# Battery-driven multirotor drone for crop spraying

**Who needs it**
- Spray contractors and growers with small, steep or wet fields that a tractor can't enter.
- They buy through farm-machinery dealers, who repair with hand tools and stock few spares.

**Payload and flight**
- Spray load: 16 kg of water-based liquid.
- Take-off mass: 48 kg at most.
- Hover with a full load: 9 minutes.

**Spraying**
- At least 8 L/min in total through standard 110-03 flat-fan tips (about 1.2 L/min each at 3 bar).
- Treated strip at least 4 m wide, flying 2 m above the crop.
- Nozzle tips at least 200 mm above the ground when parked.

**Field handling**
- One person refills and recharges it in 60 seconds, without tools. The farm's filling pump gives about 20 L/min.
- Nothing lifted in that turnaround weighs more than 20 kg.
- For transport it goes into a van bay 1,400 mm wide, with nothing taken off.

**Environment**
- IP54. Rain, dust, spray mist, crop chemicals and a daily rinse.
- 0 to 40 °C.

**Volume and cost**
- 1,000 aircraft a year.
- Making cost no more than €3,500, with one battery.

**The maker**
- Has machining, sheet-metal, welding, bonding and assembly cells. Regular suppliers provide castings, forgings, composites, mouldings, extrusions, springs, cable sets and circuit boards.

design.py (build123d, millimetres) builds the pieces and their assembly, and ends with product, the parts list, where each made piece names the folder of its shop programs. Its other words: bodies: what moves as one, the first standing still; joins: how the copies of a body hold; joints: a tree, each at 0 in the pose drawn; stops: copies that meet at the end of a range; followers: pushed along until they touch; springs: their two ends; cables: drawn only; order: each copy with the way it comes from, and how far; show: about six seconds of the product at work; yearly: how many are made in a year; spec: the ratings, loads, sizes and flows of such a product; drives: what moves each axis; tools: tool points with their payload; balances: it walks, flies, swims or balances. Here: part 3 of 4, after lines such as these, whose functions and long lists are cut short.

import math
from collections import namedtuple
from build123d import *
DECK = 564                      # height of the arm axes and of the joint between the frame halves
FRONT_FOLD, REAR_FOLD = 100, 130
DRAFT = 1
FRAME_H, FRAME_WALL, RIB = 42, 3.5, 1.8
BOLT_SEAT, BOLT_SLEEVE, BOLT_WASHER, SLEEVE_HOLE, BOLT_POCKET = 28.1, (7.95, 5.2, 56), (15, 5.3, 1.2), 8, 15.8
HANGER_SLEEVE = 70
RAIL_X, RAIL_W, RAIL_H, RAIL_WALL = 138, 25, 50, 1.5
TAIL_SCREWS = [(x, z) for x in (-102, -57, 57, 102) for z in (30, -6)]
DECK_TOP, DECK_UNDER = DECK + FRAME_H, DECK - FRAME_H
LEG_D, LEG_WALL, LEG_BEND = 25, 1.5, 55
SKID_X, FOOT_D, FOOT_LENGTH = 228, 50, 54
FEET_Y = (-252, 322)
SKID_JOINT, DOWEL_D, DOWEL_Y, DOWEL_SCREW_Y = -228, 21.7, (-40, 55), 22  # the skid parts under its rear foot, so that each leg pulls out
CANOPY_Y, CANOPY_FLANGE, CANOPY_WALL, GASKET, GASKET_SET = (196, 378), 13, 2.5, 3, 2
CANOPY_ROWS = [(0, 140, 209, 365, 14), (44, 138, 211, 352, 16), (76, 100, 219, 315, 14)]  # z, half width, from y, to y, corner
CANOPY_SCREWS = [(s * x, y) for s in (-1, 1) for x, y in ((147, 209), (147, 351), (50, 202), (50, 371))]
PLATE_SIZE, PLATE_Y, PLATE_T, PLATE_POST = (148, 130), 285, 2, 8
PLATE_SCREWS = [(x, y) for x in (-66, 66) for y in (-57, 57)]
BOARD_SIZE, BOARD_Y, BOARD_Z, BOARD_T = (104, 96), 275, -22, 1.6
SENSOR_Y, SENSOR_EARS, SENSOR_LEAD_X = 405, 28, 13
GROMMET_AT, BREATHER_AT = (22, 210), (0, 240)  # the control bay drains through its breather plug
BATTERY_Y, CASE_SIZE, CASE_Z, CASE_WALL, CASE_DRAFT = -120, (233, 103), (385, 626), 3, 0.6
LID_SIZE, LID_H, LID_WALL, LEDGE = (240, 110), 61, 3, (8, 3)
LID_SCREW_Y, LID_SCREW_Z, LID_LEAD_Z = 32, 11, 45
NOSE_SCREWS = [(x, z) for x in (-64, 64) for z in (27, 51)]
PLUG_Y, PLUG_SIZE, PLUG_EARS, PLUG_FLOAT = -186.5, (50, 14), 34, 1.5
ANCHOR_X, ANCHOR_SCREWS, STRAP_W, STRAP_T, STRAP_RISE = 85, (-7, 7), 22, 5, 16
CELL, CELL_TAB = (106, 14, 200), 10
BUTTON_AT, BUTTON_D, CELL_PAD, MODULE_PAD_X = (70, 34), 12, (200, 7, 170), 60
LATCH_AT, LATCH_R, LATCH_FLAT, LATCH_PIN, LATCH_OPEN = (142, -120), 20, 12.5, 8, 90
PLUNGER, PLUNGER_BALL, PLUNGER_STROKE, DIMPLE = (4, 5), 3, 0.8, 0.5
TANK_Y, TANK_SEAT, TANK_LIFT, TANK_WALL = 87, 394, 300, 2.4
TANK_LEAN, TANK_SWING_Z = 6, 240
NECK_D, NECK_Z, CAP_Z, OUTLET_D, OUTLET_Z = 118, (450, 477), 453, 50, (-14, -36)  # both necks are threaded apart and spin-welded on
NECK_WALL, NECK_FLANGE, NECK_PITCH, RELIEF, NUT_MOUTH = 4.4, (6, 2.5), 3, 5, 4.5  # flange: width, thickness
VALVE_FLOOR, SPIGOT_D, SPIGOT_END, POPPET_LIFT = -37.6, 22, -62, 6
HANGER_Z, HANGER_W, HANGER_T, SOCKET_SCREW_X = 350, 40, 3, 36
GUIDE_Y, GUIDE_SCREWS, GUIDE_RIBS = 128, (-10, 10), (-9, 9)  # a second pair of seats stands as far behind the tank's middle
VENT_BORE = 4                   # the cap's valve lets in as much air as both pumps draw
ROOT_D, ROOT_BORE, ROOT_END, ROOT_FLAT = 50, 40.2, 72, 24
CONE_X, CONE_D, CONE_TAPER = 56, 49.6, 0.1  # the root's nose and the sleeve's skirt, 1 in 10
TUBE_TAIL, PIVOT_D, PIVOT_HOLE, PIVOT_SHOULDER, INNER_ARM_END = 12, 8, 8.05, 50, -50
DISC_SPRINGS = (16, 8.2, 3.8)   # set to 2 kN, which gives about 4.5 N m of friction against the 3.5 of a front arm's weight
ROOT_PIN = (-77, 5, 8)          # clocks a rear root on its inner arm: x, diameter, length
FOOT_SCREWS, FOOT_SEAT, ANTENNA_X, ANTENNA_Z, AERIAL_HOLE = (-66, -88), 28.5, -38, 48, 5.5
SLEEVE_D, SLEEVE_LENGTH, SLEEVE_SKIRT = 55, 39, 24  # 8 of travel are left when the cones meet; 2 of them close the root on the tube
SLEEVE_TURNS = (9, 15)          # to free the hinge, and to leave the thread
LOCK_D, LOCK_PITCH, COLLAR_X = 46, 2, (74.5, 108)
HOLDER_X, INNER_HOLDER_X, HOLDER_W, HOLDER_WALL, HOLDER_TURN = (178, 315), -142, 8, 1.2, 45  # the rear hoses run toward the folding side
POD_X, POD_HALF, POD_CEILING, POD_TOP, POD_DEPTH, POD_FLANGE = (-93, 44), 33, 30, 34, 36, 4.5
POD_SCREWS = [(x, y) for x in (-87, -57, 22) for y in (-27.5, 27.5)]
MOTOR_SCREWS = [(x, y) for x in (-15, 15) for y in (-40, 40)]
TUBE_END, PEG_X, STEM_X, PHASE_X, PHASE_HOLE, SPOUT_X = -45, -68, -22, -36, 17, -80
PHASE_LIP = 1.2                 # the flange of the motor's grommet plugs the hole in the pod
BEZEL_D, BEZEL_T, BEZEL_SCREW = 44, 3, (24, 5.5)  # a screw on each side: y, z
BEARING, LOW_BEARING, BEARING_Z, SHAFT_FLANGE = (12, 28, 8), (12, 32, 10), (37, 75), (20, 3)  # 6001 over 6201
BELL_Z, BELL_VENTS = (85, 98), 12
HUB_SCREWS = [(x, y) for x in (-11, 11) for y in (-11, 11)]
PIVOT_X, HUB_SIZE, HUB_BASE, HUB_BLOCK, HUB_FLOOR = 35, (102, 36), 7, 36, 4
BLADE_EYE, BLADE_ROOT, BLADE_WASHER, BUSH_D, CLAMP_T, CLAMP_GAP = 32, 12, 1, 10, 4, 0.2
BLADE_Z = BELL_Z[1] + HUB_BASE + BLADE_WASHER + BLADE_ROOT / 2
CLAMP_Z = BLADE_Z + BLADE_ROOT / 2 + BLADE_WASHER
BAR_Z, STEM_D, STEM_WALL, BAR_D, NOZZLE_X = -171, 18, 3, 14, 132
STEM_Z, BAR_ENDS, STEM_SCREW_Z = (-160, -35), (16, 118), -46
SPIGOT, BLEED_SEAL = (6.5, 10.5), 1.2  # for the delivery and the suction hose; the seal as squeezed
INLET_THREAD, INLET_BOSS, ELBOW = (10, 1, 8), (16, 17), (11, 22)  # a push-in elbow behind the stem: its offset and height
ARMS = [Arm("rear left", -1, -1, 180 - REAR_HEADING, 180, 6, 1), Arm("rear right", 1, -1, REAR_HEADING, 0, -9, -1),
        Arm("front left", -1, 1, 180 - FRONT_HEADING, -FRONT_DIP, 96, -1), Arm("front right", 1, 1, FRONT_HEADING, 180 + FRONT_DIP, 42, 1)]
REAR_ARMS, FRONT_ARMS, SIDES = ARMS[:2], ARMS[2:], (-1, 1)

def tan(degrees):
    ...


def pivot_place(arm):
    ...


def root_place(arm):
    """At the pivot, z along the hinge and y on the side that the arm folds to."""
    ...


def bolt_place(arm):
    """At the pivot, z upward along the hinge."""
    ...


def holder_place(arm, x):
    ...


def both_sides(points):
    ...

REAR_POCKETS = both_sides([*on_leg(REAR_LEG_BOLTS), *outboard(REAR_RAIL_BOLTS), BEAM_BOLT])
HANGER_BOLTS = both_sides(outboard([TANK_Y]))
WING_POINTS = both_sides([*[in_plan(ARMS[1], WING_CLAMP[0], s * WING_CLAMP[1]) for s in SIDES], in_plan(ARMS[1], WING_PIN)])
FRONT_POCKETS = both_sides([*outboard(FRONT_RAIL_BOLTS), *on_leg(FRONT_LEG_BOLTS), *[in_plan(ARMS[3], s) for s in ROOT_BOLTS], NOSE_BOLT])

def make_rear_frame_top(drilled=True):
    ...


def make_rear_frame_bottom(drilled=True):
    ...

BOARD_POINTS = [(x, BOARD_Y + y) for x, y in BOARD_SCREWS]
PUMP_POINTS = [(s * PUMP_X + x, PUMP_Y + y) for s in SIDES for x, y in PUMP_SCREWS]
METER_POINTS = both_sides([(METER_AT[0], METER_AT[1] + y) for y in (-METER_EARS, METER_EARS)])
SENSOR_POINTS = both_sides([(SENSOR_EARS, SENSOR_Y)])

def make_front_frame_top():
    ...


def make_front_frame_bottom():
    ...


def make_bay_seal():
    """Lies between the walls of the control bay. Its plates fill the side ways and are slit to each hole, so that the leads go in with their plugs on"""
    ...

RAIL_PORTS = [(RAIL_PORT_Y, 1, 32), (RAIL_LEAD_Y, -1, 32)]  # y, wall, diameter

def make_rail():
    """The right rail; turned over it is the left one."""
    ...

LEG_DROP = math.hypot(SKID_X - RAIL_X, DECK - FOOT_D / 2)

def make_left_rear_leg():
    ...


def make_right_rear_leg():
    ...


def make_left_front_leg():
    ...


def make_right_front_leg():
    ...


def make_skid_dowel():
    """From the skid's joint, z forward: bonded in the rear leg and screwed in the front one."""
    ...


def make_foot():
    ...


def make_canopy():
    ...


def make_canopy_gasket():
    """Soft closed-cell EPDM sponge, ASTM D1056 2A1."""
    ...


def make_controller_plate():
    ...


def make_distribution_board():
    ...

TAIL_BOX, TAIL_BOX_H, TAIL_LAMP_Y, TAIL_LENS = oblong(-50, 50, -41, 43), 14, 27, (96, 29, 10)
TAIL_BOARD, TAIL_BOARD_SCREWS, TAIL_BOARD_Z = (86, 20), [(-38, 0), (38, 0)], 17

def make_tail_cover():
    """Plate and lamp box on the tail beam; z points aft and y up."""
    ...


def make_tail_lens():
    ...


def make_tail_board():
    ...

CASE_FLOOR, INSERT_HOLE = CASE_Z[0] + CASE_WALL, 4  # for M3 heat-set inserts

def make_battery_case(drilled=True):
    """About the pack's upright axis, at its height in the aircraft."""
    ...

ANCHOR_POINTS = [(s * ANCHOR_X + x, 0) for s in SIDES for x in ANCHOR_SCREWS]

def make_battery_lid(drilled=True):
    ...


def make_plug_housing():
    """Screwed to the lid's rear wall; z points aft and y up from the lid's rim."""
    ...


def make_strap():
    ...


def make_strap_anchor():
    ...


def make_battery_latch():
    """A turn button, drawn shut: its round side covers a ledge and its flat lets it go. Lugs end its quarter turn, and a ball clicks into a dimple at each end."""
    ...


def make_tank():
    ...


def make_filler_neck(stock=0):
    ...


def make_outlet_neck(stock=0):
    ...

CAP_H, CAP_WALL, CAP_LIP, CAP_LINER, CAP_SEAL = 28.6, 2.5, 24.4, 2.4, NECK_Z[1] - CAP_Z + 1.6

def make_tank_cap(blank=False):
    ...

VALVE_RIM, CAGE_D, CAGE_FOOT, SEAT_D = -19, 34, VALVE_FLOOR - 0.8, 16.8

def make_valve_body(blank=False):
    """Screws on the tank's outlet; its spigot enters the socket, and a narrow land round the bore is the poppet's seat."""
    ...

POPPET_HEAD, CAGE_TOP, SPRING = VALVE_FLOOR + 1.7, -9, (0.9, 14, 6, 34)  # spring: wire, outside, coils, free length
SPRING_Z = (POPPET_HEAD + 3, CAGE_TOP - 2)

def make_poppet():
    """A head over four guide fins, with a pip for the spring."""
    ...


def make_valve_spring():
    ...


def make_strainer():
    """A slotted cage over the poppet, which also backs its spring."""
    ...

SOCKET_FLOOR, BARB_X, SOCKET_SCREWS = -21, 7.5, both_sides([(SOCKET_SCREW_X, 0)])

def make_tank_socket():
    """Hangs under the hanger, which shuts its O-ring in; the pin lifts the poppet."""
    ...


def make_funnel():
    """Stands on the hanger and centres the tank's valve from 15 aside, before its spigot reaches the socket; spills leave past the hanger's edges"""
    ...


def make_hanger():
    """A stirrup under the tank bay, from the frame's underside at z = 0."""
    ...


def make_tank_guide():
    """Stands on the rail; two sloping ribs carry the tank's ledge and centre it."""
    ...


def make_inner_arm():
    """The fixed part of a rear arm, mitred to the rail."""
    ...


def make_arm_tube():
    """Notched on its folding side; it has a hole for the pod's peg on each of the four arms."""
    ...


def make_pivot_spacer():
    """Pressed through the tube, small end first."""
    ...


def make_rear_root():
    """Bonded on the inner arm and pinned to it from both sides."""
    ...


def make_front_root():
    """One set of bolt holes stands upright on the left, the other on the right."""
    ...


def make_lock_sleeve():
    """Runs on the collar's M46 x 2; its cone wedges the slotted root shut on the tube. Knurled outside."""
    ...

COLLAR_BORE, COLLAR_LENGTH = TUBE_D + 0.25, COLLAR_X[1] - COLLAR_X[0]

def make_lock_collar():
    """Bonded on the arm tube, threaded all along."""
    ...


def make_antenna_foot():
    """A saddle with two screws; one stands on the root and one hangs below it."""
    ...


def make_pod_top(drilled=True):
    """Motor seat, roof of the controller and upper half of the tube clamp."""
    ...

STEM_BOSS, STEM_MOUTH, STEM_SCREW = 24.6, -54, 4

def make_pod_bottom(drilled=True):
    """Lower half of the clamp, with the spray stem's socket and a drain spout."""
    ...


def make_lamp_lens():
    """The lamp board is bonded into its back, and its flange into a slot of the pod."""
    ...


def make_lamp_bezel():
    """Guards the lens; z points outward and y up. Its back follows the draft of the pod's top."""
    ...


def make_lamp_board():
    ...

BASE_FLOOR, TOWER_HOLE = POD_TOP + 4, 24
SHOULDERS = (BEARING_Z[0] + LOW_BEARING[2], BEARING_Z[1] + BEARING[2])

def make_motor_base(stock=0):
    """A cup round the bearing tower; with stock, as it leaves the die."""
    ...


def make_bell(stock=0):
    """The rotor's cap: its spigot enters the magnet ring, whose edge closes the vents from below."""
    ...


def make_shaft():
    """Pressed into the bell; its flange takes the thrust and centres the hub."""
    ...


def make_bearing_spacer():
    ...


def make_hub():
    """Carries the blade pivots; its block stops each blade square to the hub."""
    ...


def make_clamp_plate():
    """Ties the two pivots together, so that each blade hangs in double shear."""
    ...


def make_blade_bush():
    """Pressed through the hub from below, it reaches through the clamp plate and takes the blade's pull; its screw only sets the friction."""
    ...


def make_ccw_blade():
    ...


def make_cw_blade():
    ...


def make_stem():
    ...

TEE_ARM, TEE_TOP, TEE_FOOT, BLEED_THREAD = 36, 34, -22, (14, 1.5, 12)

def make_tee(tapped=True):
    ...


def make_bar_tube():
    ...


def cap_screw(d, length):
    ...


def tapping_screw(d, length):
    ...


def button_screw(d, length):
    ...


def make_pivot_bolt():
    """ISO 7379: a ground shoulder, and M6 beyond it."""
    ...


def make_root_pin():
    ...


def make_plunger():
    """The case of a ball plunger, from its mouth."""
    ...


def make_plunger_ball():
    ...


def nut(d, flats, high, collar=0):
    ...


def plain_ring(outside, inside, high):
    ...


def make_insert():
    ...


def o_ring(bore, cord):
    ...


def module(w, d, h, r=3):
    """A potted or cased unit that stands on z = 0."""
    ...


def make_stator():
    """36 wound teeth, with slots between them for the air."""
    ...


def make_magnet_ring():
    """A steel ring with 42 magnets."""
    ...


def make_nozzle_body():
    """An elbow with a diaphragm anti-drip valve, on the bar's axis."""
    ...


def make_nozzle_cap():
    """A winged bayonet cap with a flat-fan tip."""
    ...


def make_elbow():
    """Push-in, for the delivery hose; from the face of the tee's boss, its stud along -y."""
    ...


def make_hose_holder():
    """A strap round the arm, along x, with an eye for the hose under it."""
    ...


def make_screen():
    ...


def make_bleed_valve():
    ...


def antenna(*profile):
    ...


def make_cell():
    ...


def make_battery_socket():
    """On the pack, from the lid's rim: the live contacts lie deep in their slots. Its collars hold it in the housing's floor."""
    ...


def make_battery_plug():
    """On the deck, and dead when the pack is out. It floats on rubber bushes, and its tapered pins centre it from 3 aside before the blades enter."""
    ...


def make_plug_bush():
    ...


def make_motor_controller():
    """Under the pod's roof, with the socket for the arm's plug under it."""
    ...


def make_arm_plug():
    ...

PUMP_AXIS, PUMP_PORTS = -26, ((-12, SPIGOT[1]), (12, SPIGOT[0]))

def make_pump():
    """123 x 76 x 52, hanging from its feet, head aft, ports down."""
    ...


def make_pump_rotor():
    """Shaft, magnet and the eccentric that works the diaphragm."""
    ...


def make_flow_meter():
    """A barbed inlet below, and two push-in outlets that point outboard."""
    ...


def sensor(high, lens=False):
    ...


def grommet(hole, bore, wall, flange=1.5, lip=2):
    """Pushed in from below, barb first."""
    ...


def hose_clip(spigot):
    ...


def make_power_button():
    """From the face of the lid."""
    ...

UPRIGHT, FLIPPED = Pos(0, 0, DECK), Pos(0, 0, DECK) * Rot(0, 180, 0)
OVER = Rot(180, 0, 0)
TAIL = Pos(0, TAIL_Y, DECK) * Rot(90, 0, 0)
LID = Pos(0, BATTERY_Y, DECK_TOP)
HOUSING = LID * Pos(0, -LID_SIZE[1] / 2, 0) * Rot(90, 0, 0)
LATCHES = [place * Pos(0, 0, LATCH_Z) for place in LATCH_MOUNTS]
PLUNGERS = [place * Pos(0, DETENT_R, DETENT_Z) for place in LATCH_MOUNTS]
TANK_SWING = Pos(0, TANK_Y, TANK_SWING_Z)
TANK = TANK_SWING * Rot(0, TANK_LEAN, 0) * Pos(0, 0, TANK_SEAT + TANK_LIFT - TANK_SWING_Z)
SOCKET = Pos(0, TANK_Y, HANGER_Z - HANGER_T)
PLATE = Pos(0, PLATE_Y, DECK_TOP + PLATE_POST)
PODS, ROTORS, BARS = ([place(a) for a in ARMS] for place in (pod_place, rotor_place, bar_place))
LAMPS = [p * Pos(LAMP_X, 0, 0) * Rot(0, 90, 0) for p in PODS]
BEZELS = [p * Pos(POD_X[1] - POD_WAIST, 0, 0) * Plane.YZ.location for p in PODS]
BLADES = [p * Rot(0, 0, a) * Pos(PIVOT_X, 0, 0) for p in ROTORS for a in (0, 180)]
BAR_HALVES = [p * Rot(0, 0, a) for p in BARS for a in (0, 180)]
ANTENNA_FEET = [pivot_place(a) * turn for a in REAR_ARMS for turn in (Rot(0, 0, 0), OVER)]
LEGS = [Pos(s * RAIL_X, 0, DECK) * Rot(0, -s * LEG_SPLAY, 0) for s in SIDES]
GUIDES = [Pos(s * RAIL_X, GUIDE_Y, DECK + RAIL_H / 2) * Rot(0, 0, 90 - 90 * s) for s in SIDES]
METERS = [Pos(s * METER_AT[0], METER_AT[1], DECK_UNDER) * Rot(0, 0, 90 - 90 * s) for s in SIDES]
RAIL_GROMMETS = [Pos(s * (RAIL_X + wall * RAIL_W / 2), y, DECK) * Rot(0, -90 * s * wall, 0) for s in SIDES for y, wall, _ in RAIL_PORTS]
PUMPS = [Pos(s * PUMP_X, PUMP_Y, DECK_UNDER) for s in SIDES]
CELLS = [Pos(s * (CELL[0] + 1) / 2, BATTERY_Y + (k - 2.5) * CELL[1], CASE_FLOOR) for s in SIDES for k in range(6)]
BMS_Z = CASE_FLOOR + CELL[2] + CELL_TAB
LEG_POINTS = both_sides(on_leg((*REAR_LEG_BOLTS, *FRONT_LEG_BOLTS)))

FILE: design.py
BOLT_POINTS = [*[q for q in (*REAR_POCKETS, *WING_POINTS, *FRONT_POCKETS) if q not in LEG_POINTS], *LEG_POINTS]
WASHER_Z, SLEEVE_TOP = BOLT_SEAT + BOLT_WASHER[2], DECK + BOLT_SLEEVE[2] / 2
HOLDERS = [holder_place(a, x) for a in ARMS for x in HOLDER_X] + [holder_place(a, INNER_HOLDER_X) for a in REAR_ARMS]
CONTROLLER_AT, POWER_AT, RECEIVER_AT, COMPASS_Y = (0, 2), (-36, 46), (36, 46), 270

if __name__ == "__main__":
    rail, foot, guide, anchor, cell = make_rail(), make_foot(), make_tank_guide(), make_strap_anchor(), make_cell()
    inner_arm, arm_tube, rear_root, front_root = make_inner_arm(), make_arm_tube(), make_rear_root(), make_front_root()
    sleeve, antenna_foot, pod_top, pod_bottom = make_lock_sleeve(), make_antenna_foot(), make_pod_top(), make_pod_bottom()
    lens, lamp_board, base, bell, shaft = make_lamp_lens(), make_lamp_board(), make_motor_base(), make_bell(), make_shaft()
    stator, magnets, spacer, hub, clamp = make_stator(), make_magnet_ring(), make_bearing_spacer(), make_hub(), make_clamp_plate()
    bush, blades, stem, tee, bar_tube = make_blade_bush(), {1: make_ccw_blade(), -1: make_cw_blade()}, make_stem(), make_tee(), make_bar_tube()
    nozzle, nozzle_cap, bleed, pump, pump_rotor = make_nozzle_body(), make_nozzle_cap(), make_bleed_valve(), make_pump(), make_pump_rotor()
    collar, meter, esc, bay_grommet = make_lock_collar(), make_flow_meter(), make_motor_controller(), grommet(11.9, 8, FRAME_WALL)
    aerial_grommet, phase_grommet = grommet(AERIAL_HOLE - 0.1, 2.4, 5), grommet(PHASE_HOLE - 0.2, 14, BASE_FLOOR - POD_TOP, 3, PHASE_LIP)
    rail_grommet, holder, elbow, plug = grommet(RAIL_PORTS[0][2] - 0.1, RAIL_PORTS[0][2] - 1.6, RAIL_WALL, 0.5), make_hose_holder(), make_elbow(), make_arm_plug()
    pivot_spacer, pivot_bolt, disc_springs, root_pin = make_pivot_spacer(), make_pivot_bolt(), plain_ring(*DISC_SPRINGS), make_root_pin()
    latch, plunger, ball, plug_bush = make_battery_latch(), make_plunger(), make_plunger_ball(), make_plug_bush()
    wave_spring, latch_washer, bezel = plain_ring(16, 8.4, 0.8), plain_ring(16, 3.7, 1), make_lamp_bezel()
    small_clip, large_clip, bleed_seal = hose_clip(SPIGOT[0]), hose_clip(SPIGOT[1]), plain_ring(20, 14, 1.5)
    inner_ring, outer_ring = plain_ring(17.1, BEARING[0], BEARING[2]), plain_ring(BEARING[1], 17.2, BEARING[2])
    low_inner_ring, low_outer_ring = plain_ring(18.4, LOW_BEARING[0], LOW_BEARING[2]), plain_ring(LOW_BEARING[1], 18.5, LOW_BEARING[2])
    blade_washer, shaft_washer, m6_washer = plain_ring(30, BUSH_D + 0.2, BLADE_WASHER), plain_ring(16, 6.4, 2), plain_ring(12, 6.4, 1.6)
    wide_washer, bolt_sleeve, hanger_sleeve = plain_ring(*BOLT_WASHER), plain_ring(*BOLT_SLEEVE), plain_ring(*BOLT_SLEEVE[:2], HANGER_SLEEVE)
    m4x12, m5x10, m5x70, m5x85 = cap_screw(4, 12), cap_screw(5, 10), cap_screw(5, 70), cap_screw(5, 85)
    m4x6, m4x8, shaft_screw = button_screw(4, 6), button_screw(4, 8), button_screw(6, 12)
    m5_nut, m6_nut, thin_nut = nut(5, 8, 4.7, 1.5), nut(6, 10, 5.2, 1.8), nut(6, 10, 3)
    short, medium, long, pump_screw = tapping_screw(2.9, 6.5), tapping_screw(2.9, 9.5), tapping_screw(2.9, 13), tapping_screw(4.2, 13)
    dowel, stout = make_skid_dowel(), tapping_screw(3.5, 9.5)
    rtk = antenna((13, 0), (13, 4), (12.5, 5), (12.5, 40), (11, 42), (0, 42))
    whip = antenna((7, 0), (7, 16), (6, 20), (4.5, 124), (3, 127), (0, 127))
    cell_pad, module_pad = module(*CELL_PAD, 1.5), module(22, 60, DECK_TOP + LID_H - LID_WALL - BMS_Z - 14)  # the block as squeezed
    m3x8, insert, case_side = button_screw(3, 8), make_insert(), CASE_SIZE[0] / 2 - 0.1
    lid_side = LID_SIZE[0] / 2 - (LID_SCREW_Z - 2.7) * tan(DRAFT)

    assembly = Compound(children=[
        UPRIGHT * make_rear_frame_top(),  # Rear frame top-1
        FLIPPED * make_rear_frame_bottom(),  # Rear frame bottom-1
        UPRIGHT * make_front_frame_top(),  # Front frame top-1
        FLIPPED * make_front_frame_bottom(),  # Front frame bottom-1
        *[half * Pos(RAIL_X, 0, 0) * rail for half in (FLIPPED, UPRIGHT)],  # Rail
        LEGS[0] * make_left_rear_leg(),  # Left rear leg-1
        LEGS[0] * make_left_front_leg(),  # Left front leg-1
        LEGS[1] * make_right_rear_leg(),  # Right rear leg-1
        LEGS[1] * make_right_front_leg(),  # Right front leg-1
        *[place * Pos(0, SKID_JOINT, -LEG_DROP) * Rot(-90, 0, 0) * dowel for place in LEGS],  # Skid dowel
        *[place * Pos(0, SKID_JOINT + DOWEL_SCREW_Y, LEG_D / 2 - LEG_DROP) * stout for place in LEGS],  # Skid screw
        *[Pos(s * SKID_X, y, FOOT_D / 2) * Rot(0, 0, 90) * foot for s in SIDES for y in FEET_Y],  # Foot
        *[Pos(x, y, SLEEVE_TOP) * OVER * bolt_sleeve for x, y in BOLT_POINTS],  # Bolt sleeve
        *[Pos(x, y, DECK) * turn * Pos(0, 0, BOLT_SEAT) * wide_washer for turn in (Rot(0, 0, 0), OVER) for x, y in BOLT_POINTS],  # Frame washer
        *[Pos(x, y, DECK + WASHER_Z) * m5x70 for x, y in BOLT_POINTS],  # Frame bolt
        *[Pos(x, y, DECK - WASHER_Z) * OVER * m5_nut for x, y in BOLT_POINTS],  # Frame nut
        UPRIGHT * make_bay_seal(),  # Bay seal-1
        *[Pos(x, y, SLEEVE_TOP) * OVER * hanger_sleeve for x, y in HANGER_BOLTS],  # Hanger sleeve
        *[Pos(x, y, DECK + BOLT_SEAT) * wide_washer for x, y in HANGER_BOLTS],  # Hanger washer
        *[Pos(x, y, DECK + WASHER_Z) * m5x85 for x, y in HANGER_BOLTS],  # Hanger bolt
        *[Pos(x, y, DECK_UNDER - HANGER_T) * OVER * m5_nut for x, y in HANGER_BOLTS],  # Hanger nut
        Pos(0, TANK_Y, DECK_UNDER) * make_hanger(),  # Hanger-1
        SOCKET * make_tank_socket(),  # Tank socket-1
        SOCKET * Pos(0, 0, -1.65) * o_ring(21, 2.5),  # Socket O-ring-1
        Pos(0, TANK_Y, HANGER_Z) * make_funnel(),  # Funnel-1
        *[SOCKET * Pos(x, y, -3) * OVER * long for x, y in SOCKET_SCREWS],  # Socket screw
        *[place * guide for place in GUIDES],  # Tank guide
        *[place * Pos(0, 1.5 * y, 3) * short for place in GUIDES for y in GUIDE_SCREWS],  # Guide screw
        TAIL * make_tail_cover(),  # Tail cover-1
        *[TAIL * Pos(x, y, 3) * medium for x, y in TAIL_SCREWS],  # Tail screw
        TAIL * Pos(0, TAIL_LAMP_Y, TAIL_BOARD_Z) * make_tail_board(),  # Tail lamp board-1
        *[TAIL * Pos(x, TAIL_LAMP_Y + y, TAIL_BOARD_Z + BOARD_T) * medium for x, y in TAIL_BOARD_SCREWS],  # Tail board screw
        TAIL * Pos(0, TAIL_LAMP_Y, TAIL_BOX_H) * make_tail_lens(),  # Tail lens-1
        Pos(0, PLUG_Y, DECK_TOP) * make_battery_plug(),  # Battery plug-1
        *[Pos(s * PLUG_EARS, PLUG_Y, DECK_TOP) * plug_bush for s in SIDES],  # Plug bush
        *[Pos(s * PLUG_EARS, PLUG_Y, DECK_TOP + 4) * long for s in SIDES],  # Battery plug screw
        *[place * latch for place in LATCHES[:2]],  # Battery latch
        LATCHES[2] * Rot(0, 0, LATCH_OPEN) * latch,  # Tank latch-1
        *[place * Pos(0, 0, 4.2) * wave_spring for place in LATCHES],  # Latch wave spring
        *[place * Pos(0, 0, 5) * latch_washer for place in LATCHES],  # Latch washer
        *[place * Pos(0, 0, 6) * stout for place in LATCHES],  # Latch screw
        *[place * plunger for place in PLUNGERS],  # Plunger
        *[place * Pos(0, 0, PLUNGER_STROKE - PLUNGER_BALL / 2) * ball for place in PLUNGERS],  # Plunger ball
        Pos(0, BOARD_Y, DECK + BOARD_Z) * make_distribution_board(),  # Distribution board-1
        *[Pos(x, y, DECK + BOARD_Z + BOARD_T) * medium for x, y in BOARD_POINTS],  # Board screw
        PLATE * make_controller_plate(),  # Controller plate-1
        *[PLATE * Pos(x, y, PLATE_T) * medium for x, y in PLATE_SCREWS],  # Plate screw
        PLATE * Pos(*CONTROLLER_AT, PLATE_T) * module(72, 46, 18),  # Flight controller-1
        PLATE * Pos(*POWER_AT, PLATE_T) * module(44, 28, 14),  # Power module-1
        PLATE * Pos(*RECEIVER_AT, PLATE_T) * module(44, 28, 12),  # Receiver-1
        Pos(0, COMPASS_Y, DECK_TOP + GASKET_SET + CANOPY_ROWS[-1][0] - CANOPY_WALL) * OVER * module(50, 50, 14, 24),  # Compass-1
        Pos(0, 0, DECK_TOP) * make_canopy_gasket(),  # Canopy gasket-1
        Pos(0, 0, DECK_TOP + GASKET_SET) * make_canopy(),  # Canopy-1
        *[Pos(x, y, DECK_TOP + GASKET_SET + 3) * long for x, y in CANOPY_SCREWS],  # Canopy screw
        Pos(0, SENSOR_Y, DECK_TOP) * sensor(22, lens=True),  # Camera-1
        FLIPPED * Pos(0, SENSOR_Y, FRAME_H) * sensor(16),  # Height radar-1
        *[half * Pos(x, y, FRAME_H + 3) * long for half in (UPRIGHT, FLIPPED) for x, y in SENSOR_POINTS],  # Sensor screw
        *[place * pump for place in PUMPS],  # Pump
        *[place * Pos(0, 0, PUMP_AXIS) * pump_rotor for place in PUMPS],  # Pump rotor
        *[Pos(x, y, DECK_UNDER - 3) * OVER * pump_screw for x, y in PUMP_POINTS],  # Pump screw
        *[place * meter for place in METERS],  # Flow meter
        *[Pos(x, y, DECK_UNDER - 3) * OVER * long for x, y in METER_POINTS],  # Meter screw
        *[SOCKET * Pos(s * BARB_X, 0, SOCKET_FLOOR - 13) * large_clip for s in SIDES],  # Socket hose clip
        *[place * Pos(PUMP_PORTS[0][0], 18, -63) * large_clip for place in PUMPS],  # Inlet hose clip
        *[place * Pos(PUMP_PORTS[1][0], 18, -63) * small_clip for place in PUMPS],  # Outlet hose clip
        *[place * Pos(0, 0, -35) * small_clip for place in METERS],  # Meter hose clip
        *[place * rail_grommet for place in RAIL_GROMMETS],  # Rail grommet
        *[Pos(x, y, DECK_UNDER) * bay_grommet for x, y in both_sides([GROMMET_AT])],  # Grommet
        Pos(*BREATHER_AT, DECK_UNDER) * grommet(11.9, 0, FRAME_WALL),  # Breather plug-1
        *[place * Pos(ANTENNA_X, 0, ROOT_D / 2) * OVER * aerial_grommet for place in ANTENNA_FEET],  # Aerial grommet
        *[place * Pos(PHASE_X, 0, POD_TOP) * phase_grommet for place in PODS],  # Phase grommet
        Pos(0, BATTERY_Y, 0) * make_battery_case(),  # Battery case-1
        *[LID * Pos(s * case_side, y, LID_SCREW_Z) * Rot(0, 90 * s, 0) * insert for s in SIDES for y in (-LID_SCREW_Y, LID_SCREW_Y)],  # Case insert
        *[place * cell for place in CELLS],  # Cell
        Pos(0, BATTERY_Y, BMS_Z) * module(170, 76, 14),  # Battery management module-1

        *[Pos(0, BATTERY_Y + s * (3 * CELL[1] + CELL_PAD[1] / 2 - 0.8), CASE_FLOOR + 15) * cell_pad for s in SIDES],  # Cell pad
        *[Pos(s * MODULE_PAD_X, BATTERY_Y - 8, BMS_Z + 14) * module_pad for s in SIDES],  # Module pad
        LID * make_battery_lid(),  # Battery lid-1
        LID * Pos(*BUTTON_AT, LID_H) * make_power_button(),  # Power button-1
        LID * Pos(*BUTTON_AT, LID_H - LID_WALL) * OVER * nut(BUTTON_D, 14, 3),  # Button nut-1
        *[LID * Pos(s * lid_side, y, LID_SCREW_Z) * Rot(0, 90 * s, 0) * m3x8 for s in SIDES for y in (-LID_SCREW_Y, LID_SCREW_Y)],  # Lid screw
        HOUSING * make_plug_housing(),  # Plug housing-1
        Pos(0, PLUG_Y, DECK_TOP) * make_battery_socket(),  # Battery socket-1
        *[HOUSING * Pos(x, y, 2) * medium for x, y in NOSE_SCREWS],  # Housing screw
        LID * Pos(0, 0, LID_H) * make_strap(),  # Battery strap-1
        *[LID * Rot(0, 0, a) * Pos(ANCHOR_X, 0, LID_H) * anchor for a in (180, 0)],  # Strap anchor
        *[LID * Pos(x, y, LID_H + 6.5) * long for x, y in ANCHOR_POINTS],  # Anchor screw
        TANK * make_tank(),  # Tank-1
        TANK * Pos(0, 0, NECK_Z[0]) * make_filler_neck(),  # Filler neck-1
        TANK * Pos(0, 0, OUTLET_Z[0]) * OVER * make_outlet_neck(),  # Outlet neck-1
        TANK * Pos(0, 0, CAP_Z) * make_tank_cap(),  # Tank cap-1
        TANK * Pos(0, 0, CAP_Z + CAP_SEAL - CAP_LINER) * plain_ring(NECK_D, NECK_D - 12, CAP_LINER),  # Cap gasket-1
        TANK * Pos(0, 0, CAP_Z + CAP_H) * OVER * grommet(8, VENT_BORE, CAP_WALL),  # Vent valve-1
        TANK * make_valve_body(),  # Valve body-1
        TANK * Pos(0, 0, VALVE_FLOOR) * plain_ring(OUTLET_D, OUTLET_D - 10, 2),  # Outlet gasket-1
        TANK * Pos(0, 0, POPPET_HEAD) * make_poppet(),  # Poppet-1
        TANK * Pos(0, 0, POPPET_HEAD - 2) * plain_ring(22, 14, 2),  # Poppet seal-1
        TANK * Pos(0, 0, SPRING_Z[0]) * make_valve_spring(),  # Valve spring-1
        TANK * make_strainer(),  # Strainer-1
        TANK * make_screen(),  # Screen-1
        *[root_place(a) * inner_arm for a in REAR_ARMS],  # Inner arm
        *[root_place(a) * rear_root for a in REAR_ARMS],  # Rear root
        *[root_place(a) * Pos(ROOT_PIN[0], s * ROOT_D / 2, 0) * Rot(90 * s, 0, 0) * root_pin for a in REAR_ARMS for s in SIDES],  # Root pin
        *[root_place(a) * front_root for a in FRONT_ARMS],  # Front root
        *[place * antenna_foot for place in ANTENNA_FEET],  # Antenna foot
        *[place * Pos(x, 0, FOOT_SEAT) * m4x8 for place in ANTENNA_FEET for x in FOOT_SCREWS],  # Antenna foot screw
        *[place * Pos(ANTENNA_X, 0, ANTENNA_Z) * rtk for place in ANTENNA_FEET[::2]],  # Positioning antenna
        *[place * Pos(ANTENNA_X, 0, ANTENNA_Z) * whip for place in ANTENNA_FEET[1::2]],  # Whip antenna
        *[place * Pos(ANTENNA_X, 0, ANTENNA_Z - 2.5) * OVER * thin_nut for place in ANTENNA_FEET],  # Antenna nut
        *[bolt_place(a) * Pos(0, 0, ROOT_FLAT) * disc_springs for a in ARMS],  # Pivot springs
        *[bolt_place(a) * Pos(0, 0, ROOT_FLAT + DISC_SPRINGS[2]) * pivot_bolt for a in ARMS],  # Pivot bolt
        *[bolt_place(a) * Pos(0, 0, -ROOT_FLAT) * OVER * m6_washer for a in ARMS],  # Pivot washer
        *[bolt_place(a) * Pos(0, 0, -ROOT_FLAT - 1.6) * OVER * m6_nut for a in ARMS],  # Pivot nut
        *[pivot_place(a) * Pos(CONE_X, 0, 0) * Rot(0, 90, 0) * sleeve for a in ARMS],  # Lock sleeve
        *[pivot_place(a) * Pos(COLLAR_X[0], 0, 0) * Rot(0, 90, 0) * collar for a in ARMS],  # Lock collar
        *[root_place(a) * arm_tube for a in ARMS],  # Arm tube
        *[root_place(a) * pivot_spacer for a in ARMS],  # Pivot spacer
        *[place * holder for place in HOLDERS],  # Hose holder
        *[place * pod_top for place in PODS],  # Pod top
        *[place * pod_bottom for place in PODS],  # Pod bottom
        *[place * Pos(x, y, -POD_FLANGE) * OVER * m4x12 for place in PODS for x, y in POD_SCREWS],  # Pod screw
        *[place * esc for place in PODS],  # Motor controller
        *[place * plug for place in PODS],  # Arm plug
        *[place * lens for place in LAMPS[:2]],  # Green lens
        *[place * lens for place in LAMPS[2:]],  # Red lens
        *[place * lamp_board for place in LAMPS],  # Lamp board
        *[place * bezel for place in BEZELS],  # Lamp bezel
        *[place * Pos(s * BEZEL_SCREW[0], BEZEL_SCREW[1], BEZEL_T) * m3x8 for place in BEZELS for s in SIDES],  # Bezel screw
        *[place * base for place in PODS],  # Motor base
        *[place * Pos(x, y, POD_CEILING) * OVER * m4x12 for place in PODS for x, y in MOTOR_SCREWS],  # Motor screw
        *[place * stator for place in PODS],  # Stator
        *[place * Pos(0, 0, BEARING_Z[1]) * outer_ring for place in PODS],  # Bearing outer ring
        *[place * Pos(0, 0, BEARING_Z[1]) * inner_ring for place in ROTORS],  # Bearing inner ring
        *[place * Pos(0, 0, BEARING_Z[0]) * low_outer_ring for place in PODS],  # Lower bearing outer ring
        *[place * Pos(0, 0, BEARING_Z[0]) * low_inner_ring for place in ROTORS],  # Lower bearing inner ring
        *[place * Pos(0, 0, SHOULDERS[0]) * spacer for place in ROTORS],  # Bearing spacer
        *[place * shaft for place in ROTORS],  # Shaft
        *[place * Pos(0, 0, BEARING_Z[0] - 2) * shaft_washer for place in ROTORS],  # Shaft washer
        *[place * Pos(0, 0, BEARING_Z[0] - 2) * OVER * shaft_screw for place in ROTORS],  # Shaft screw
        *[place * bell for place in ROTORS],  # Bell
        *[place * magnets for place in ROTORS],  # Magnet ring
        *[place * Pos(0, 0, BELL_Z[1]) * hub for place in ROTORS],  # Hub
        *[place * Pos(x, y, BELL_Z[1] + HUB_FLOOR) * m4x12 for place in ROTORS for x, y in HUB_SCREWS],  # Hub screw
        *[place * Pos(0, 0, BELL_Z[1]) * bush for place in BLADES],  # Blade bush
        *[place * Pos(0, 0, z) * blade_washer for place in BLADES for z in (BELL_Z[1] + HUB_BASE, CLAMP_Z - BLADE_WASHER)],  # Blade washer
        *[place * Pos(0, 0, BLADE_Z) * blades[1] for k, place in enumerate(BLADES) if ARMS[k // 2].spin > 0],  # CCW propeller blade
        *[place * Pos(0, 0, BLADE_Z) * blades[-1] for k, place in enumerate(BLADES) if ARMS[k // 2].spin < 0],  # CW propeller blade
        *[place * Pos(0, 0, CLAMP_Z) * clamp for place in ROTORS],  # Clamp plate
        *[place * Pos(0, 0, CLAMP_Z + CLAMP_T) * wide_washer for place in BLADES],  # Blade screw washer
        *[place * Pos(0, 0, CLAMP_Z + CLAMP_T + BOLT_WASHER[2]) * m5x10 for place in BLADES],  # Blade screw
        *[place * Pos(STEM_X, 0, 0) * stem for place in PODS],  # Spray stem
        *[place * Pos(STEM_X, s * (STEM_BOSS / 2 - 0.17), STEM_SCREW_Z) * Rot(-90 * s, 0, 0) * m4x6 for place in PODS for s in SIDES],  # Stem screw
        *[place * tee for place in BARS],  # Spray tee
        *[place * Pos(0, INLET_BOSS[1], 0) * elbow for place in BARS],  # Hose elbow
        *[place * Pos(0, 0, TEE_FOOT - 1.35) * bleed_seal for place in BARS],  # Bleed seal
        *[place * Pos(0, 0, TEE_FOOT - BLEED_SEAL) * bleed for place in BARS],  # Bleed valve
        *[place * bar_tube for place in BAR_HALVES],  # Spray bar
        *[place * Pos(NOZZLE_X, 0, 0) * nozzle for place in BAR_HALVES],  # Nozzle body
        *[place * Pos(NOZZLE_X, 0, 0) * nozzle_cap for place in BAR_HALVES],  # Nozzle cap
    ])


# The product

def copies(name, count, first=0):
    return [f"{name}-{first + k + 1}" for k in range(count)]


def of(k, *names):
    """The copies that belong to the k-th arm or side; (name, n) where it has n of them."""
    return [c for name in names for c in (copies(name[0], name[1], k * name[1]) if isinstance(name, tuple) else copies(name, 1, k))]


def spot(place, *local):
    return [round(v, 3) for v in (place * Pos(*(local or (0, 0, 0)))).position]


def way(place, *local):
    return [round(v, 6) for v in (place * Pos(*local)).position - place.position]


def made(folder, material, finish, **more):
    return {"folder": folder, "material": material, "finish": finish, **more}


def bought(what, material, finish, grams, **more):
    return {"bought": what, "material": material, "finish": finish, "grams": grams, **more}


def thread(male, d, pitch, start, end):
    return {"male": male, "d": d, "pitch": pitch, "from": start, "to": end}


def put(names, direction=None, travel=0):
    return {"put": [names] if isinstance(names, str) else names, **({"from": direction, "travel": travel} if direction else {})}


def group(name, *steps):
    return {"group": name, "steps": list(steps)}


UP, DOWN, AFT, FORE = [0, 0, 1], [0, 0, -1], [0, -1, 0], [0, 1, 0]
NYLON, ALLOY, CAST, STAINLESS = "PA6-GF30", "aluminium 6061-T6", "aluminium A380", "stainless steel 303"
BLACK, ANODISED, PAINTED, GREY, NATURAL = "#1b1c1f plastic", "black anodised aluminium", "#1e1f23 paint", "#8b9094 plastic", "#e6e7e2 plastic"
STUD = [thread(True, 6, 0.75, [0, 0, 0], [0, 0, -8])]
MOTOR = "frameless brushless outrunner motor 9624, air-cooled, 110 rpm/V, 48 V 80 A, 4.8 N m, 7 N m peak"
PUMP = "brushless pump motor with diaphragm head and controller, 48 V 60 W, 5 L/min, 0.35 MPa, IP67"
NOZZLE = "elbow nozzle with anti-drip valve, bayonet cap, 50-mesh tip strainer and 110-03 flat-fan tip"
DETENT = "press-in ball plunger 4 x 5, stainless, 2.5 to 6 N"
WIDE_WASHER = "stainless washer ISO 7093 5.3 x 15 x 1.2"
SCREWS = {"ISO4762 M4x12": ["Pod screw", "Motor screw", "Hub screw"], "ISO4762 M5x10": ["Blade screw"], "ISO4762 M5x70": ["Frame bolt"],
          "ISO4762 M5x85": ["Hanger bolt"], "ISO7380 M6x12": ["Shaft screw"], "ISO7040 M5": ["Frame nut", "Hanger nut"], "ISO2338 5x8": ["Root pin"],
          "ISO7040 M6": ["Pivot nut"], "ISO4035 M6x0.75": ["Antenna nut"], "ISO7089 M6": ["Pivot washer"], "ISO7380 M4x8": ["Antenna foot screw"],
          "TAPPING 2.9x6.5": ["Guide screw"], "ISO7380 M4x6": ["Stem screw"], "TAPPING 3.5x9.5": ["Latch screw", "Skid screw"], "TAPPING 4.2x13": ["Pump screw"],
          "TAPPING 2.9x9.5": ["Tail screw", "Tail board screw", "Board screw", "Plate screw", "Housing screw"], "ISO7380 M3x8": ["Lid screw", "Bezel screw"],
          "TAPPING 2.9x13": ["Socket screw", "Battery plug screw", "Canopy screw", "Sensor screw", "Meter screw", "Anchor screw"]}

PIECES = {
    "Rear frame top": made("rear_frame_top", NYLON, BLACK),
    "Rear frame bottom": made("rear_frame_bottom", NYLON, BLACK),
    "Front frame top": made("front_frame_top", NYLON, BLACK),
    "Front frame bottom": made("front_frame_bottom", NYLON, BLACK),
    "Rail": made("rail", ALLOY, ANODISED),
    **{f"{side} {end} leg": made(f"{side.lower()}_{end}_leg", ALLOY, ANODISED) for side in ("Left", "Right") for end in ("rear", "front")},
    "Skid dowel": made("skid_dowel", ALLOY, "aluminium"),
    "Foot": made("foot", "rubber EPDM", "black rubber"),
    "Hanger": made("hanger", "aluminium 5052-H32", ANODISED),
    "Tank socket": made("tank_socket", "acetal (POM)", BLACK),
    "Funnel": made("funnel", "acetal (POM)", BLACK),
    "Bay seal": made("bay_seal", "rubber EPDM", "black rubber"),
    "Tank guide": made("tank_guide", NYLON, BLACK),
    "Tail cover": made("tail_cover", NYLON, BLACK),
    "Tail lamp board": made("tail_board", "FR4", "white plastic"),
    "Tail lens": made("tail_lens", "PC", "#dfe6ee plastic"),
    "Battery latch": made("battery_latch", NYLON, GREY),
    "Tank latch": made("battery_latch", NYLON, BLACK),
    "Distribution board": made("distribution_board", "FR4", "green plastic"),
    "Controller plate": made("controller_plate", "aluminium 5052-H32", ANODISED),
    "Canopy gasket": made("canopy_gasket", "foam", "black rubber"),
    "Canopy": made("canopy", "ASA", BLACK),
    "Battery case": made("battery_case", "PC-ABS V0", GREY),
    "Battery lid": made("battery_lid", "PC-ABS V0", GREY),
    "Plug housing": made("plug_housing", "PC-ABS V0", GREY),
    "Battery strap": made("strap", "TPU", "black rubber"),
    "Strap anchor": made("strap_anchor", "PC-ABS V0", GREY),
    "Tank": made("tank", "HDPE", NATURAL),
    "Filler neck": made("filler_neck", "HDPE", NATURAL, threads=[thread(True, NECK_D, NECK_PITCH, [0, 0, 7], [0, 0, NECK_Z[1] - NECK_Z[0]])]),
    "Outlet neck": made("outlet_neck", "HDPE", NATURAL, threads=[thread(True, OUTLET_D, NECK_PITCH, [0, 0, 7], [0, 0, OUTLET_Z[0] - OUTLET_Z[1]])]),
    "Tank cap": made("tank_cap", "PP", NATURAL, threads=[thread(False, NECK_D, NECK_PITCH, [0, 0, 0], [0, 0, CAP_SEAL])]),
    "Valve body": made("valve_body", "PP", "#aeb4b4 plastic", threads=[thread(False, OUTLET_D, NECK_PITCH, [0, 0, VALVE_RIM], [0, 0, VALVE_FLOOR])]),
    "Poppet": made("poppet", "acetal (POM)", NATURAL),
    "Valve spring": made("valve_spring", "stainless steel 304", "stainless steel"),
    "Strainer": made("strainer", "PP", NATURAL),
    "Inner arm": made("inner_arm", ALLOY, ANODISED),
    "Arm tube": made("arm_tube", ALLOY, ANODISED),
    "Rear root": made("rear_root", ALLOY, ANODISED),
    "Front root": made("front_root", ALLOY, ANODISED),
    "Pivot spacer": made("pivot_spacer", STAINLESS, "stainless steel"),
    "Lock sleeve": made("lock_sleeve", ALLOY, ANODISED, threads=[thread(False, LOCK_D, LOCK_PITCH, [0, 0, SLEEVE_SKIRT], [0, 0, SLEEVE_LENGTH])]),
    "Lock collar": made("lock_collar", ALLOY, ANODISED, threads=[thread(True, LOCK_D, LOCK_PITCH, [0, 0, 0], [0, 0, COLLAR_LENGTH])]),
    "Antenna foot": made("antenna_foot", NYLON, BLACK),
    "Pod top": made("pod_top", CAST, PAINTED),
    "Pod bottom": made("pod_bottom", NYLON, BLACK),
    "Green lens": made("lamp_lens", "PC", "#3df58c plastic"),
    "Red lens": made("lamp_lens", "PC", "#c8323c plastic"),
    "Lamp board": made("lamp_board", "FR4", "white plastic"),
    "Lamp bezel": made("lamp_bezel", NYLON, BLACK),
    "Motor base": made("motor_base", CAST, PAINTED),
    "Bell": made("bell", CAST, PAINTED),
    "Shaft": made("shaft", STAINLESS, "stainless steel"),
    "Bearing spacer": made("bearing_spacer", STAINLESS, "stainless steel"),
    "Hub": made("hub", ALLOY, ANODISED),
    "Clamp plate": made("clamp_plate", ALLOY, ANODISED),
    "Blade bush": made("blade_bush", STAINLESS, "stainless steel"),
    "CCW propeller blade": made("ccw_blade", NYLON, "#5c5f64 plastic"),
    "CW propeller blade": made("cw_blade", NYLON, "#5c5f64 plastic"),
    "Spray stem": made("stem", ALLOY, ANODISED, threads=[thread(False, STEM_SCREW, 0.7, *[[0, s * r, STEM_SCREW_Z] for r in (STEM_D / 2, STEM_D / 2 - STEM_WALL)]) for s in SIDES]),
    "Spray tee": made("tee", NYLON, BLACK),
    "Spray bar": made("bar_tube", ALLOY, ANODISED),
    "Stator": bought(MOTOR, "electrical steel M270-35A", "copper", 560),
    "Magnet ring": bought(MOTOR, "mild steel S235", PAINTED, 215),
    "Bearing outer ring": {"bought": "BEARING 6001"},  # with rubber seals on both sides
    "Bearing inner ring": {"bought": "BEARING 6001"},
    "Lower bearing outer ring": {"bought": "BEARING 6201"},
    "Lower bearing inner ring": {"bought": "BEARING 6201"},
    "Motor controller": bought("potted field-oriented motor controller, 14S 80 A, sensorless, with 12 V lamp output and a sealed socket", ALLOY, ANODISED, 92),
    "Arm plug": bought("keyed and sealed plug, two 90 A contacts and two signal pins", "PA6", BLACK, 9),
    "Pivot bolt": bought("stainless shoulder screw ISO 7379 8 x 50, M6", "stainless steel 304", "stainless steel", 27,
                         threads=[thread(True, 6, 1, [0, 0, -PIVOT_SHOULDER], [0, 0, -PIVOT_SHOULDER - 11])]),
    "Pivot springs": bought("stack of four disc springs DIN 2093 A16, 16 x 8.2 x 0.9, 2 kN at 3.8", "stainless spring steel 301", "stainless steel", 4.2),
    "Bolt sleeve": bought("aluminium spacer sleeve 8 x 5.2 x 56", ALLOY, "aluminium", 4.3),
    "Hanger sleeve": bought("aluminium spacer sleeve 8 x 5.2 x 70", ALLOY, "aluminium", 5.4),
    **{f"{at} washer": bought(WIDE_WASHER, "stainless steel 304", "stainless steel", 1.45) for at in ("Frame", "Hanger", "Blade screw")},
    "Plunger": bought(DETENT, STAINLESS, "stainless steel", 0.3),
    "Plunger ball": bought(DETENT, "stainless steel 420", "stainless steel", 0.1),
    "Hose holder": bought("double-loop cable tie for a 40 mm tube and an 8 mm hose", "PA6", BLACK, 1.6),
    "Hose elbow": bought("push-in swivel elbow M10 x 1 for 8 mm hose, 1 MPa, FKM seals", "acetal (POM)", BLACK, 7,
                         threads=[thread(True, *INLET_THREAD[:2], [0, 0, 0], [0, 1.5 - INLET_THREAD[2], 0])]),
    "Screen": bought("push-on suction filter thimble 34 x 31, stainless wire cloth, 50 mesh", "stainless steel 304", "stainless steel", 5),
    "Plug bush": bought("rubber mounting bush 9 x 4 with a steel sleeve", "rubber EPDM", "black rubber", 0.5),
    "Shaft washer": bought("stainless washer 6.4 x 16 x 2", "stainless steel 304", "stainless steel", 2.7),
    "Blade washer": bought("PTFE washer 10.2 x 30 x 1", "PTFE", BLACK, 1.4),
    "Latch wave spring": bought("wave spring 8.4 x 16, strip 0.2, 20 N at 0.7", "stainless spring steel 301", "stainless steel", 0.3, flexible=True),
    "Latch washer": bought("stainless washer 3.7 x 16 x 1", "stainless steel 304", "stainless steel", 1.5),
    "Nozzle body": bought(NOZZLE, "PA6", BLACK, 14),
    "Nozzle cap": bought(NOZZLE, "acetal (POM)", "#2160e0 plastic", 9),
    "Bleed valve": bought("bleed valve M14 x 1.5", "acetal (POM)", BLACK, 12, threads=[thread(True, *BLEED_THREAD[:2], [0, 0, 0], [0, 0, 11])]),
    "Pump": bought(PUMP, "PA6", BLACK, 300),
    "Pump rotor": bought(PUMP, "stainless steel 304", "stainless steel", 88),
    "Flow meter": bought("turbine flow meter 5 V, 0.3 to 10 L/min, with two push-in outlets", "PA6", BLACK, 48),
    "Positioning antenna": bought("helical RTK antenna", "ASA", BLACK, 22, threads=STUD),
    "Whip antenna": bought("2.4 GHz whip antenna", "TPU", BLACK, 18, threads=STUD),
    "Flight controller": bought("flight controller with RTK receiver and inertial unit, 5 V 4 W", ALLOY, ANODISED, 90),
    "Power module": bought("power module, 60 V in, 12 V 3 A and 5 V 5 A out", ALLOY, ANODISED, 45),
    "Receiver": bought("2.4 GHz control and video link, 12 V 4 W", ALLOY, ANODISED, 35),
    "Compass": bought("satellite receiver and compass puck, 5 V", "ABS", NATURAL, 35),
    "Camera": bought("forward camera with two lamps, 12 V 6 W, IP67", ALLOY, ANODISED, 65),
    "Height radar": bought("24 GHz height radar, 12 V 2 W, IP67", "ASA", BLACK, 50),
    "Cell": bought("lithium polymer pouch cell 3.7 V 30 Ah", "aluminium 3003-H14", "aluminium", 640),
    "Battery management module": bought("12S battery management module, 150 A, 350 A peak, with cell links, protection, fuse, switch and thermistor", "PBT-GF30 V0", "green plastic", 190),
    "Battery plug": bought("keyed blade plug with guide pins, 60 V 150 A, 350 A peak, and data contacts", "PBT-GF30 V0", BLACK, 45),
    "Battery socket": bought("keyed, finger-proof blade socket 60 V 150 A, 350 A peak, and data contacts", "PBT-GF30 V0", GREY, 40),
    "Socket O-ring": {"bought": "ORING 21x2.5", "material": "rubber FKM"},
    "Cap gasket": bought("closed-cell PE foam liner 118 x 106 x 2.4", "foam", NATURAL, 1.5),
    "Outlet gasket": bought("flat FKM gasket 50 x 40 x 2", "rubber FKM", "black rubber", 2.6),
    "Poppet seal": bought("flat FKM gasket 22 x 14 x 2", "rubber FKM", "black rubber", 0.8),
    "Vent valve": bought(f"silicone vent valve for an 8 mm hole, {VENT_BORE} mm bore, opens inward at 0.5 kPa", "silicone", NATURAL, 0.6),
    "Grommet": bought("rubber grommet for a 12 mm hole", "rubber EPDM", "black rubber", 1),
    "Breather plug": bought("slotted rubber breather drain plug with a porous core, for a 12 mm hole, IP54", "rubber EPDM", "black rubber", 1),
    "Aerial grommet": bought("rubber grommet for a 5.5 mm hole", "rubber EPDM", "black rubber", 0.3),
    "Rail grommet": bought("thin rubber grommet for a 32 mm hole in 1.5 mm sheet", "rubber EPDM", "black rubber", 0.5),
    "Bleed seal": bought("flat FKM gasket 20 x 14 x 1.5", "rubber FKM", "black rubber", 0.4),
    **{f"{at} hose clip": bought(f"ear clip for {hose} mm hose", "stainless steel 304", "stainless steel", grams)
       for hose, grams, places in ((8, 1.2, ("Outlet", "Meter")), (12, 1.9, ("Socket", "Inlet"))) for at in places},
    "Case insert": {"bought": "INSERT M3x3"},
    "Cell pad": bought("self-adhesive foam pad 200 x 170 x 7", "foam", "black rubber", 8),
    "Module pad": bought("self-adhesive foam block 22 x 60 x 70", "foam", "black rubber", 3),
    "Power button": bought("piezo button M12 with its seal, IP68", ALLOY, "aluminium", 8, threads=[thread(True, BUTTON_D, 1, [0, 0, 0], [0, 0, -14])]),
    "Button nut": bought("panel nut M12 x 1", "brass C360", "nickel", 1.4, threads=[thread(False, BUTTON_D, 1, [0, 0, 0], [0, 0, 3])]),
    "Phase grommet": bought("silicone grommet for a 17 mm hole", "silicone", "black rubber", 1.2),
    **{name: {"bought": size, "material": "stainless steel 304", "finish": "stainless steel"} for size, names in SCREWS.items() for name in names},
}


def blade_copy(k):
    """The name of the k-th of the eight blades."""
    spin = ARMS[k // 2].spin
    return f"{'CCW' if spin > 0 else 'CW'} propeller blade-{sum(ARMS[j // 2].spin == spin for j in range(k + 1))}"


def root_copy(k):
    return f"{'Rear' if k < 2 else 'Front'} root-{k % 2 + 1}"


def lens_copy(k):
    return f"{'Green' if k < 2 else 'Red'} lens-{k % 2 + 1}"


# Screws that go in with thread locker, and the pieces that they are screwed into
LOCKED = [("Shaft screw", "Shaft"), (("Hub screw", 4), "Bell"), (("Motor screw", 4), "Motor base"), (("Pod screw", 6), "Pod top"), (("Bezel screw", 2), "Pod top"),
          (("Stem screw", 2), "Spray stem")]
BODIES = {"frame": ["Rear frame bottom-1"]}
JOINS, JOINTS, STOPS, DRIVES, ARM_STEPS, STOWED, SHOW_TURNS = [], [], [], [], [], {}, 7
for k, arm in enumerate(ARMS):
    name, pod, hinge, n = arm.name, PODS[k], root_place(arm), k + 1
    outward, inward = way(pod, 1, 0, 0), way(pod, -1, 0, 0)
    BODIES[f"{name} arm"] = [lens_copy(k), *of(k, "Arm tube", "Lock collar", "Pod top", "Pod bottom", ("Pod screw", 6), "Motor controller", "Lamp board", "Motor base", ("Motor screw", 4), "Stator", "Phase grommet",
                                               "Bearing outer ring", "Lower bearing outer ring", "Spray stem", ("Stem screw", 2), "Spray tee", "Hose elbow", "Bleed seal", "Bleed valve",
                                               "Pivot spacer", "Arm plug", "Lamp bezel", ("Bezel screw", 2), ("Hose holder", 2), ("Spray bar", 2), ("Nozzle body", 2), ("Nozzle cap", 2))]
    BODIES[f"{name} sleeve"] = of(k, "Lock sleeve")
    BODIES[f"{name} rotor"] = of(k, "Bell", "Magnet ring", "Shaft", "Shaft washer", "Shaft screw", "Bearing spacer", "Bearing inner ring", "Lower bearing inner ring", "Hub", ("Hub screw", 4),
                                 ("Blade bush", 2), ("Blade washer", 4), "Clamp plate", ("Blade screw washer", 2), ("Blade screw", 2))
    JOINS += [[f"Stator-{n}", f"Motor base-{n}", "glue"], [f"Magnet ring-{n}", f"Bell-{n}", "glue"], [f"Shaft-{n}", f"Bell-{n}", "press"],
              [f"Motor controller-{n}", f"Pod top-{n}", "glue"], [f"Lock collar-{n}", f"Arm tube-{n}", "glue"], [f"Spray stem-{n}", f"Spray tee-{n}", "glue"],
              [f"Lamp board-{n}", lens_copy(k), "glue"], [lens_copy(k), f"Pod top-{n}", "glue"], [f"Phase grommet-{n}", f"Motor base-{n}", "snap"],
              [f"Arm plug-{n}", f"Motor controller-{n}", "press"], [f"Pivot spacer-{n}", f"Arm tube-{n}", "press"],
              *[[c, f"Arm tube-{n}", "tie"] for c in of(k, ("Hose holder", 2))], *[[c, f"Hub-{n}", "press"] for c in of(k, ("Blade bush", 2))],
              *[[c, bush, "glue"] for c, bush in zip(of(k, ("Blade screw", 2)), of(k, ("Blade bush", 2)))],
              *[[c, f"Motor base-{n}", "press"] for c in of(k, "Bearing outer ring", "Lower bearing outer ring")], *[[c, f"Spray tee-{n}", "glue"] for c in of(k, ("Spray bar", 2))],
              *[[c, bar, "glue"] for c, bar in zip(of(k, ("Nozzle body", 2)), of(k, ("Spray bar", 2)))]]
    JOINS += [[c, f"{tapped}-{n}", "glue"] for screws, tapped in LOCKED for c in of(k, screws)]
    fold = REAR_FOLD if arm in REAR_ARMS else FRONT_FOLD
    stowed = {f"{name} lock": 360 * SLEEVE_TURNS[0], f"{name} rotor": (arm.heading + 90 - arm.rotor + 180) % 360 - 180, f"{name} blade 1": 90, f"{name} blade 2": -90}
    STOWED |= {**stowed, f"{name} rotor": stowed[f"{name} rotor"] + 360 * SHOW_TURNS * arm.spin}
    if arm in REAR_ARMS:
        stowed[f"{ARMS[k + 2].name} rotor"] = -ARMS[k + 2].rotor
    JOINTS += [
        # The sleeve holds the arm open; unlocked, it stays where it is put, because disc springs press the root's cheeks on the pivot spacer
        {"name": f"{name} fold", "type": "hinge", "on": "frame", "moves": f"{name} arm", "at": spot(hinge), "axis": way(hinge, 0, 0, 1), "range": [0, fold],
         "after": stowed, "holds_by": [f"Pivot spacer-{n}", root_copy(k)]},
        {"name": f"{name} lock", "type": "screw", "on": f"{name} arm", "moves": f"{name} sleeve", "at": spot(hinge), "axis": outward, "pitch": LOCK_PITCH,
         "range": [0, 360 * SLEEVE_TURNS[1]], "comes_out": True},
        {"name": f"{name} rotor", "type": "hinge", "on": f"{name} arm", "moves": f"{name} rotor", "at": spot(pod, 0, 0, BELL_Z[0]), "axis": UP}]
    STOPS += [{"joint": f"{name} fold", "at": a, "between": [f"Arm tube-{n}", root_copy(k)]} for a in (0, fold)]
    # 55 A at the rated torque; the front rotors ask 4.4 N m in a hover with a full tank
    DRIVES += [{"joint": f"{name} rotor", "by": [f"Stator-{n}", f"Magnet ring-{n}"], "rated": 4.8, "peak": 7, "speed": 4200 * 6, "brake": False}]
    for j in (2 * k, 2 * k + 1):
        wing = f"{name} blade {j % 2 + 1}"
        BODIES[wing] = [blade_copy(j)]
        JOINTS += [{"name": wing, "type": "hinge", "on": f"{name} rotor", "moves": wing, "at": spot(BLADES[j], 0, 0, BLADE_Z), "axis": UP, "range": [-90, 90],
                    "holds_by": [f"Blade washer-{2 * j + 2}", blade_copy(j)]}]
        STOPS += [{"joint": wing, "at": a, "between": [blade_copy(j), f"Hub-{n}"]} for a in (-90, 90)]
    bolt_up, bolt_down = (way(bolt_place(arm), 0, 0, s) for s in (1, -1))
    bars = [step for j in (2 * n - 1, 2 * n) for d in [way(BAR_HALVES[j - 1], 1, 0, 0)] for step in (put(f"Spray bar-{j}", d, 30), put([f"Nozzle body-{j}", f"Nozzle cap-{j}"], d, 30))]
    ARM_STEPS += [
        group(f"bell {n}", put(f"Bell-{n}"), put(f"Shaft-{n}", UP, 70), put(f"Magnet ring-{n}", DOWN, 60)),
        group(f"motor {n}", put(f"Motor base-{n}"), put(of(k, "Bearing outer ring", "Bearing inner ring"), DOWN, 60), put(f"Stator-{n}", UP, 40), put(f"@bell {n}", UP, 60),
              put(f"Bearing spacer-{n}", DOWN, 50), put(of(k, "Lower bearing outer ring", "Lower bearing inner ring"), DOWN, 20),
              put(f"Shaft washer-{n}", DOWN, 10), put(f"Shaft screw-{n}", DOWN, 20), put(f"Phase grommet-{n}", DOWN, 15)),
        group(f"lamp {n}", put(lens_copy(k)), put(f"Lamp board-{n}", inward, 10)),
        group(f"spray bar {n}", put(f"Spray tee-{n}"), put(f"Hose elbow-{n}", way(BARS[k], 0, 1, 0), 15), put(f"Spray stem-{n}", UP, 30), put(f"Bleed seal-{n}", DOWN, 5),
              put(f"Bleed valve-{n}", DOWN, 20), *bars),
        group(f"pod {n}", put(f"Pod top-{n}"), put(f"Motor controller-{n}", DOWN, 40), put(f"@motor {n}", UP, 30), put(of(k, ("Motor screw", 4)), DOWN, 50), put(f"@lamp {n}", DOWN, 30)),
        group(f"tube {n}", put(f"Arm tube-{n}"), put(f"Lock collar-{n}", inward, 125), put(f"Pivot spacer-{n}", way(hinge, 0, 0, 1), 45)),
        put(f"@tube {n}", way(hinge, 0, 1, 0), 50), put(f"Pivot springs-{n}", bolt_up, 10), put(f"Pivot bolt-{n}", bolt_up, 70),
        put(f"Pivot washer-{n}", bolt_down, 15), put(f"Pivot nut-{n}", bolt_down, 15),
        put(f"Lock sleeve-{n}", outward, 380), *[put(c, outward, 260) for c in of(k, ("Hose holder", 2))],
        put(f"@pod {n}", UP, 40), put(f"Arm plug-{n}", inward, 10), put(f"Pod bottom-{n}", DOWN, 40), put(of(k, ("Pod screw", 6)), DOWN, 20),
        put(f"Lamp bezel-{n}", outward, 20), put(of(k, ("Bezel screw", 2)), outward, 15), put(f"@spray bar {n}", DOWN, 40), *[put(c, way(pod, 0, s, 0), 15) for c, s in zip(of(k, ("Stem screw", 2)), SIDES)],
        group(f"hub {n}", put(f"Hub-{n}"), put(of(k, ("Blade bush", 2)), DOWN, 30)), put(f"@hub {n}", UP, 15)]

TANK_UP, TANK_DOWN = way(TANK, *UP), way(TANK, *DOWN)
BODIES["tank"] = ["Tank-1", "Filler neck-1", "Outlet neck-1", "Valve body-1", "Outlet gasket-1", "Strainer-1", "Screen-1", "Valve spring-1"]
BODIES["tank cap"] = ["Tank cap-1", "Cap gasket-1", "Vent valve-1"]
BODIES["poppet"] = ["Poppet-1", "Poppet seal-1"]
BODIES["battery"] = ["Battery case-1", *copies("Case insert", 4), *copies("Cell", 12), *copies("Cell pad", 2), "Battery management module-1", *copies("Module pad", 2), "Battery lid-1",
                     "Power button-1", "Button nut-1", *copies("Lid screw", 4), "Plug housing-1", "Battery socket-1",
                     *copies("Housing screw", 4), "Battery strap-1", *copies("Strap anchor", 2), *copies("Anchor screw", 4)]
LEG_COPIES = [f"{side} {end} leg-1" for side in ("Left", "Right") for end in ("rear", "front")]
BATTERY_LIFT = DECK_TOP - CASE_Z[0] + 10
JOINTS += [
    {"name": "tank", "type": "turn-slide", "on": "frame", "moves": "tank", "at": spot(TANK_SWING), "axis": UP, "about": FORE, "range": {"slide": [-TANK_LIFT, 0], "turn": [-TANK_LEAN, 0]},
     "after": {"tank.turn": -TANK_LEAN}, "comes_out": True, "loose": True, "holds_by": "hand"},
    {"name": "poppet", "type": "slide", "on": "tank", "moves": "poppet", "at": spot(TANK, 0, 0, POPPET_HEAD), "axis": TANK_UP, "range": [0, POPPET_LIFT]},
    {"name": "tank cap", "type": "screw", "on": "tank", "moves": "tank cap", "at": spot(TANK, 0, 0, CAP_Z), "axis": TANK_UP, "pitch": NECK_PITCH, "range": [0, 2880], "comes_out": True},
    {"name": "battery", "type": "slide", "on": "frame", "moves": "battery", "at": spot(LID), "axis": UP, "range": [0, BATTERY_LIFT], "comes_out": True, "holds_by": "hand",
     "after": {"left battery latch": LATCH_OPEN, "right battery latch": LATCH_OPEN}}]
FOLLOWERS, LATCH_STEPS = [{"joint": "poppet", "between": ["Poppet-1", "Tank socket-1"], "toward": -1}], []
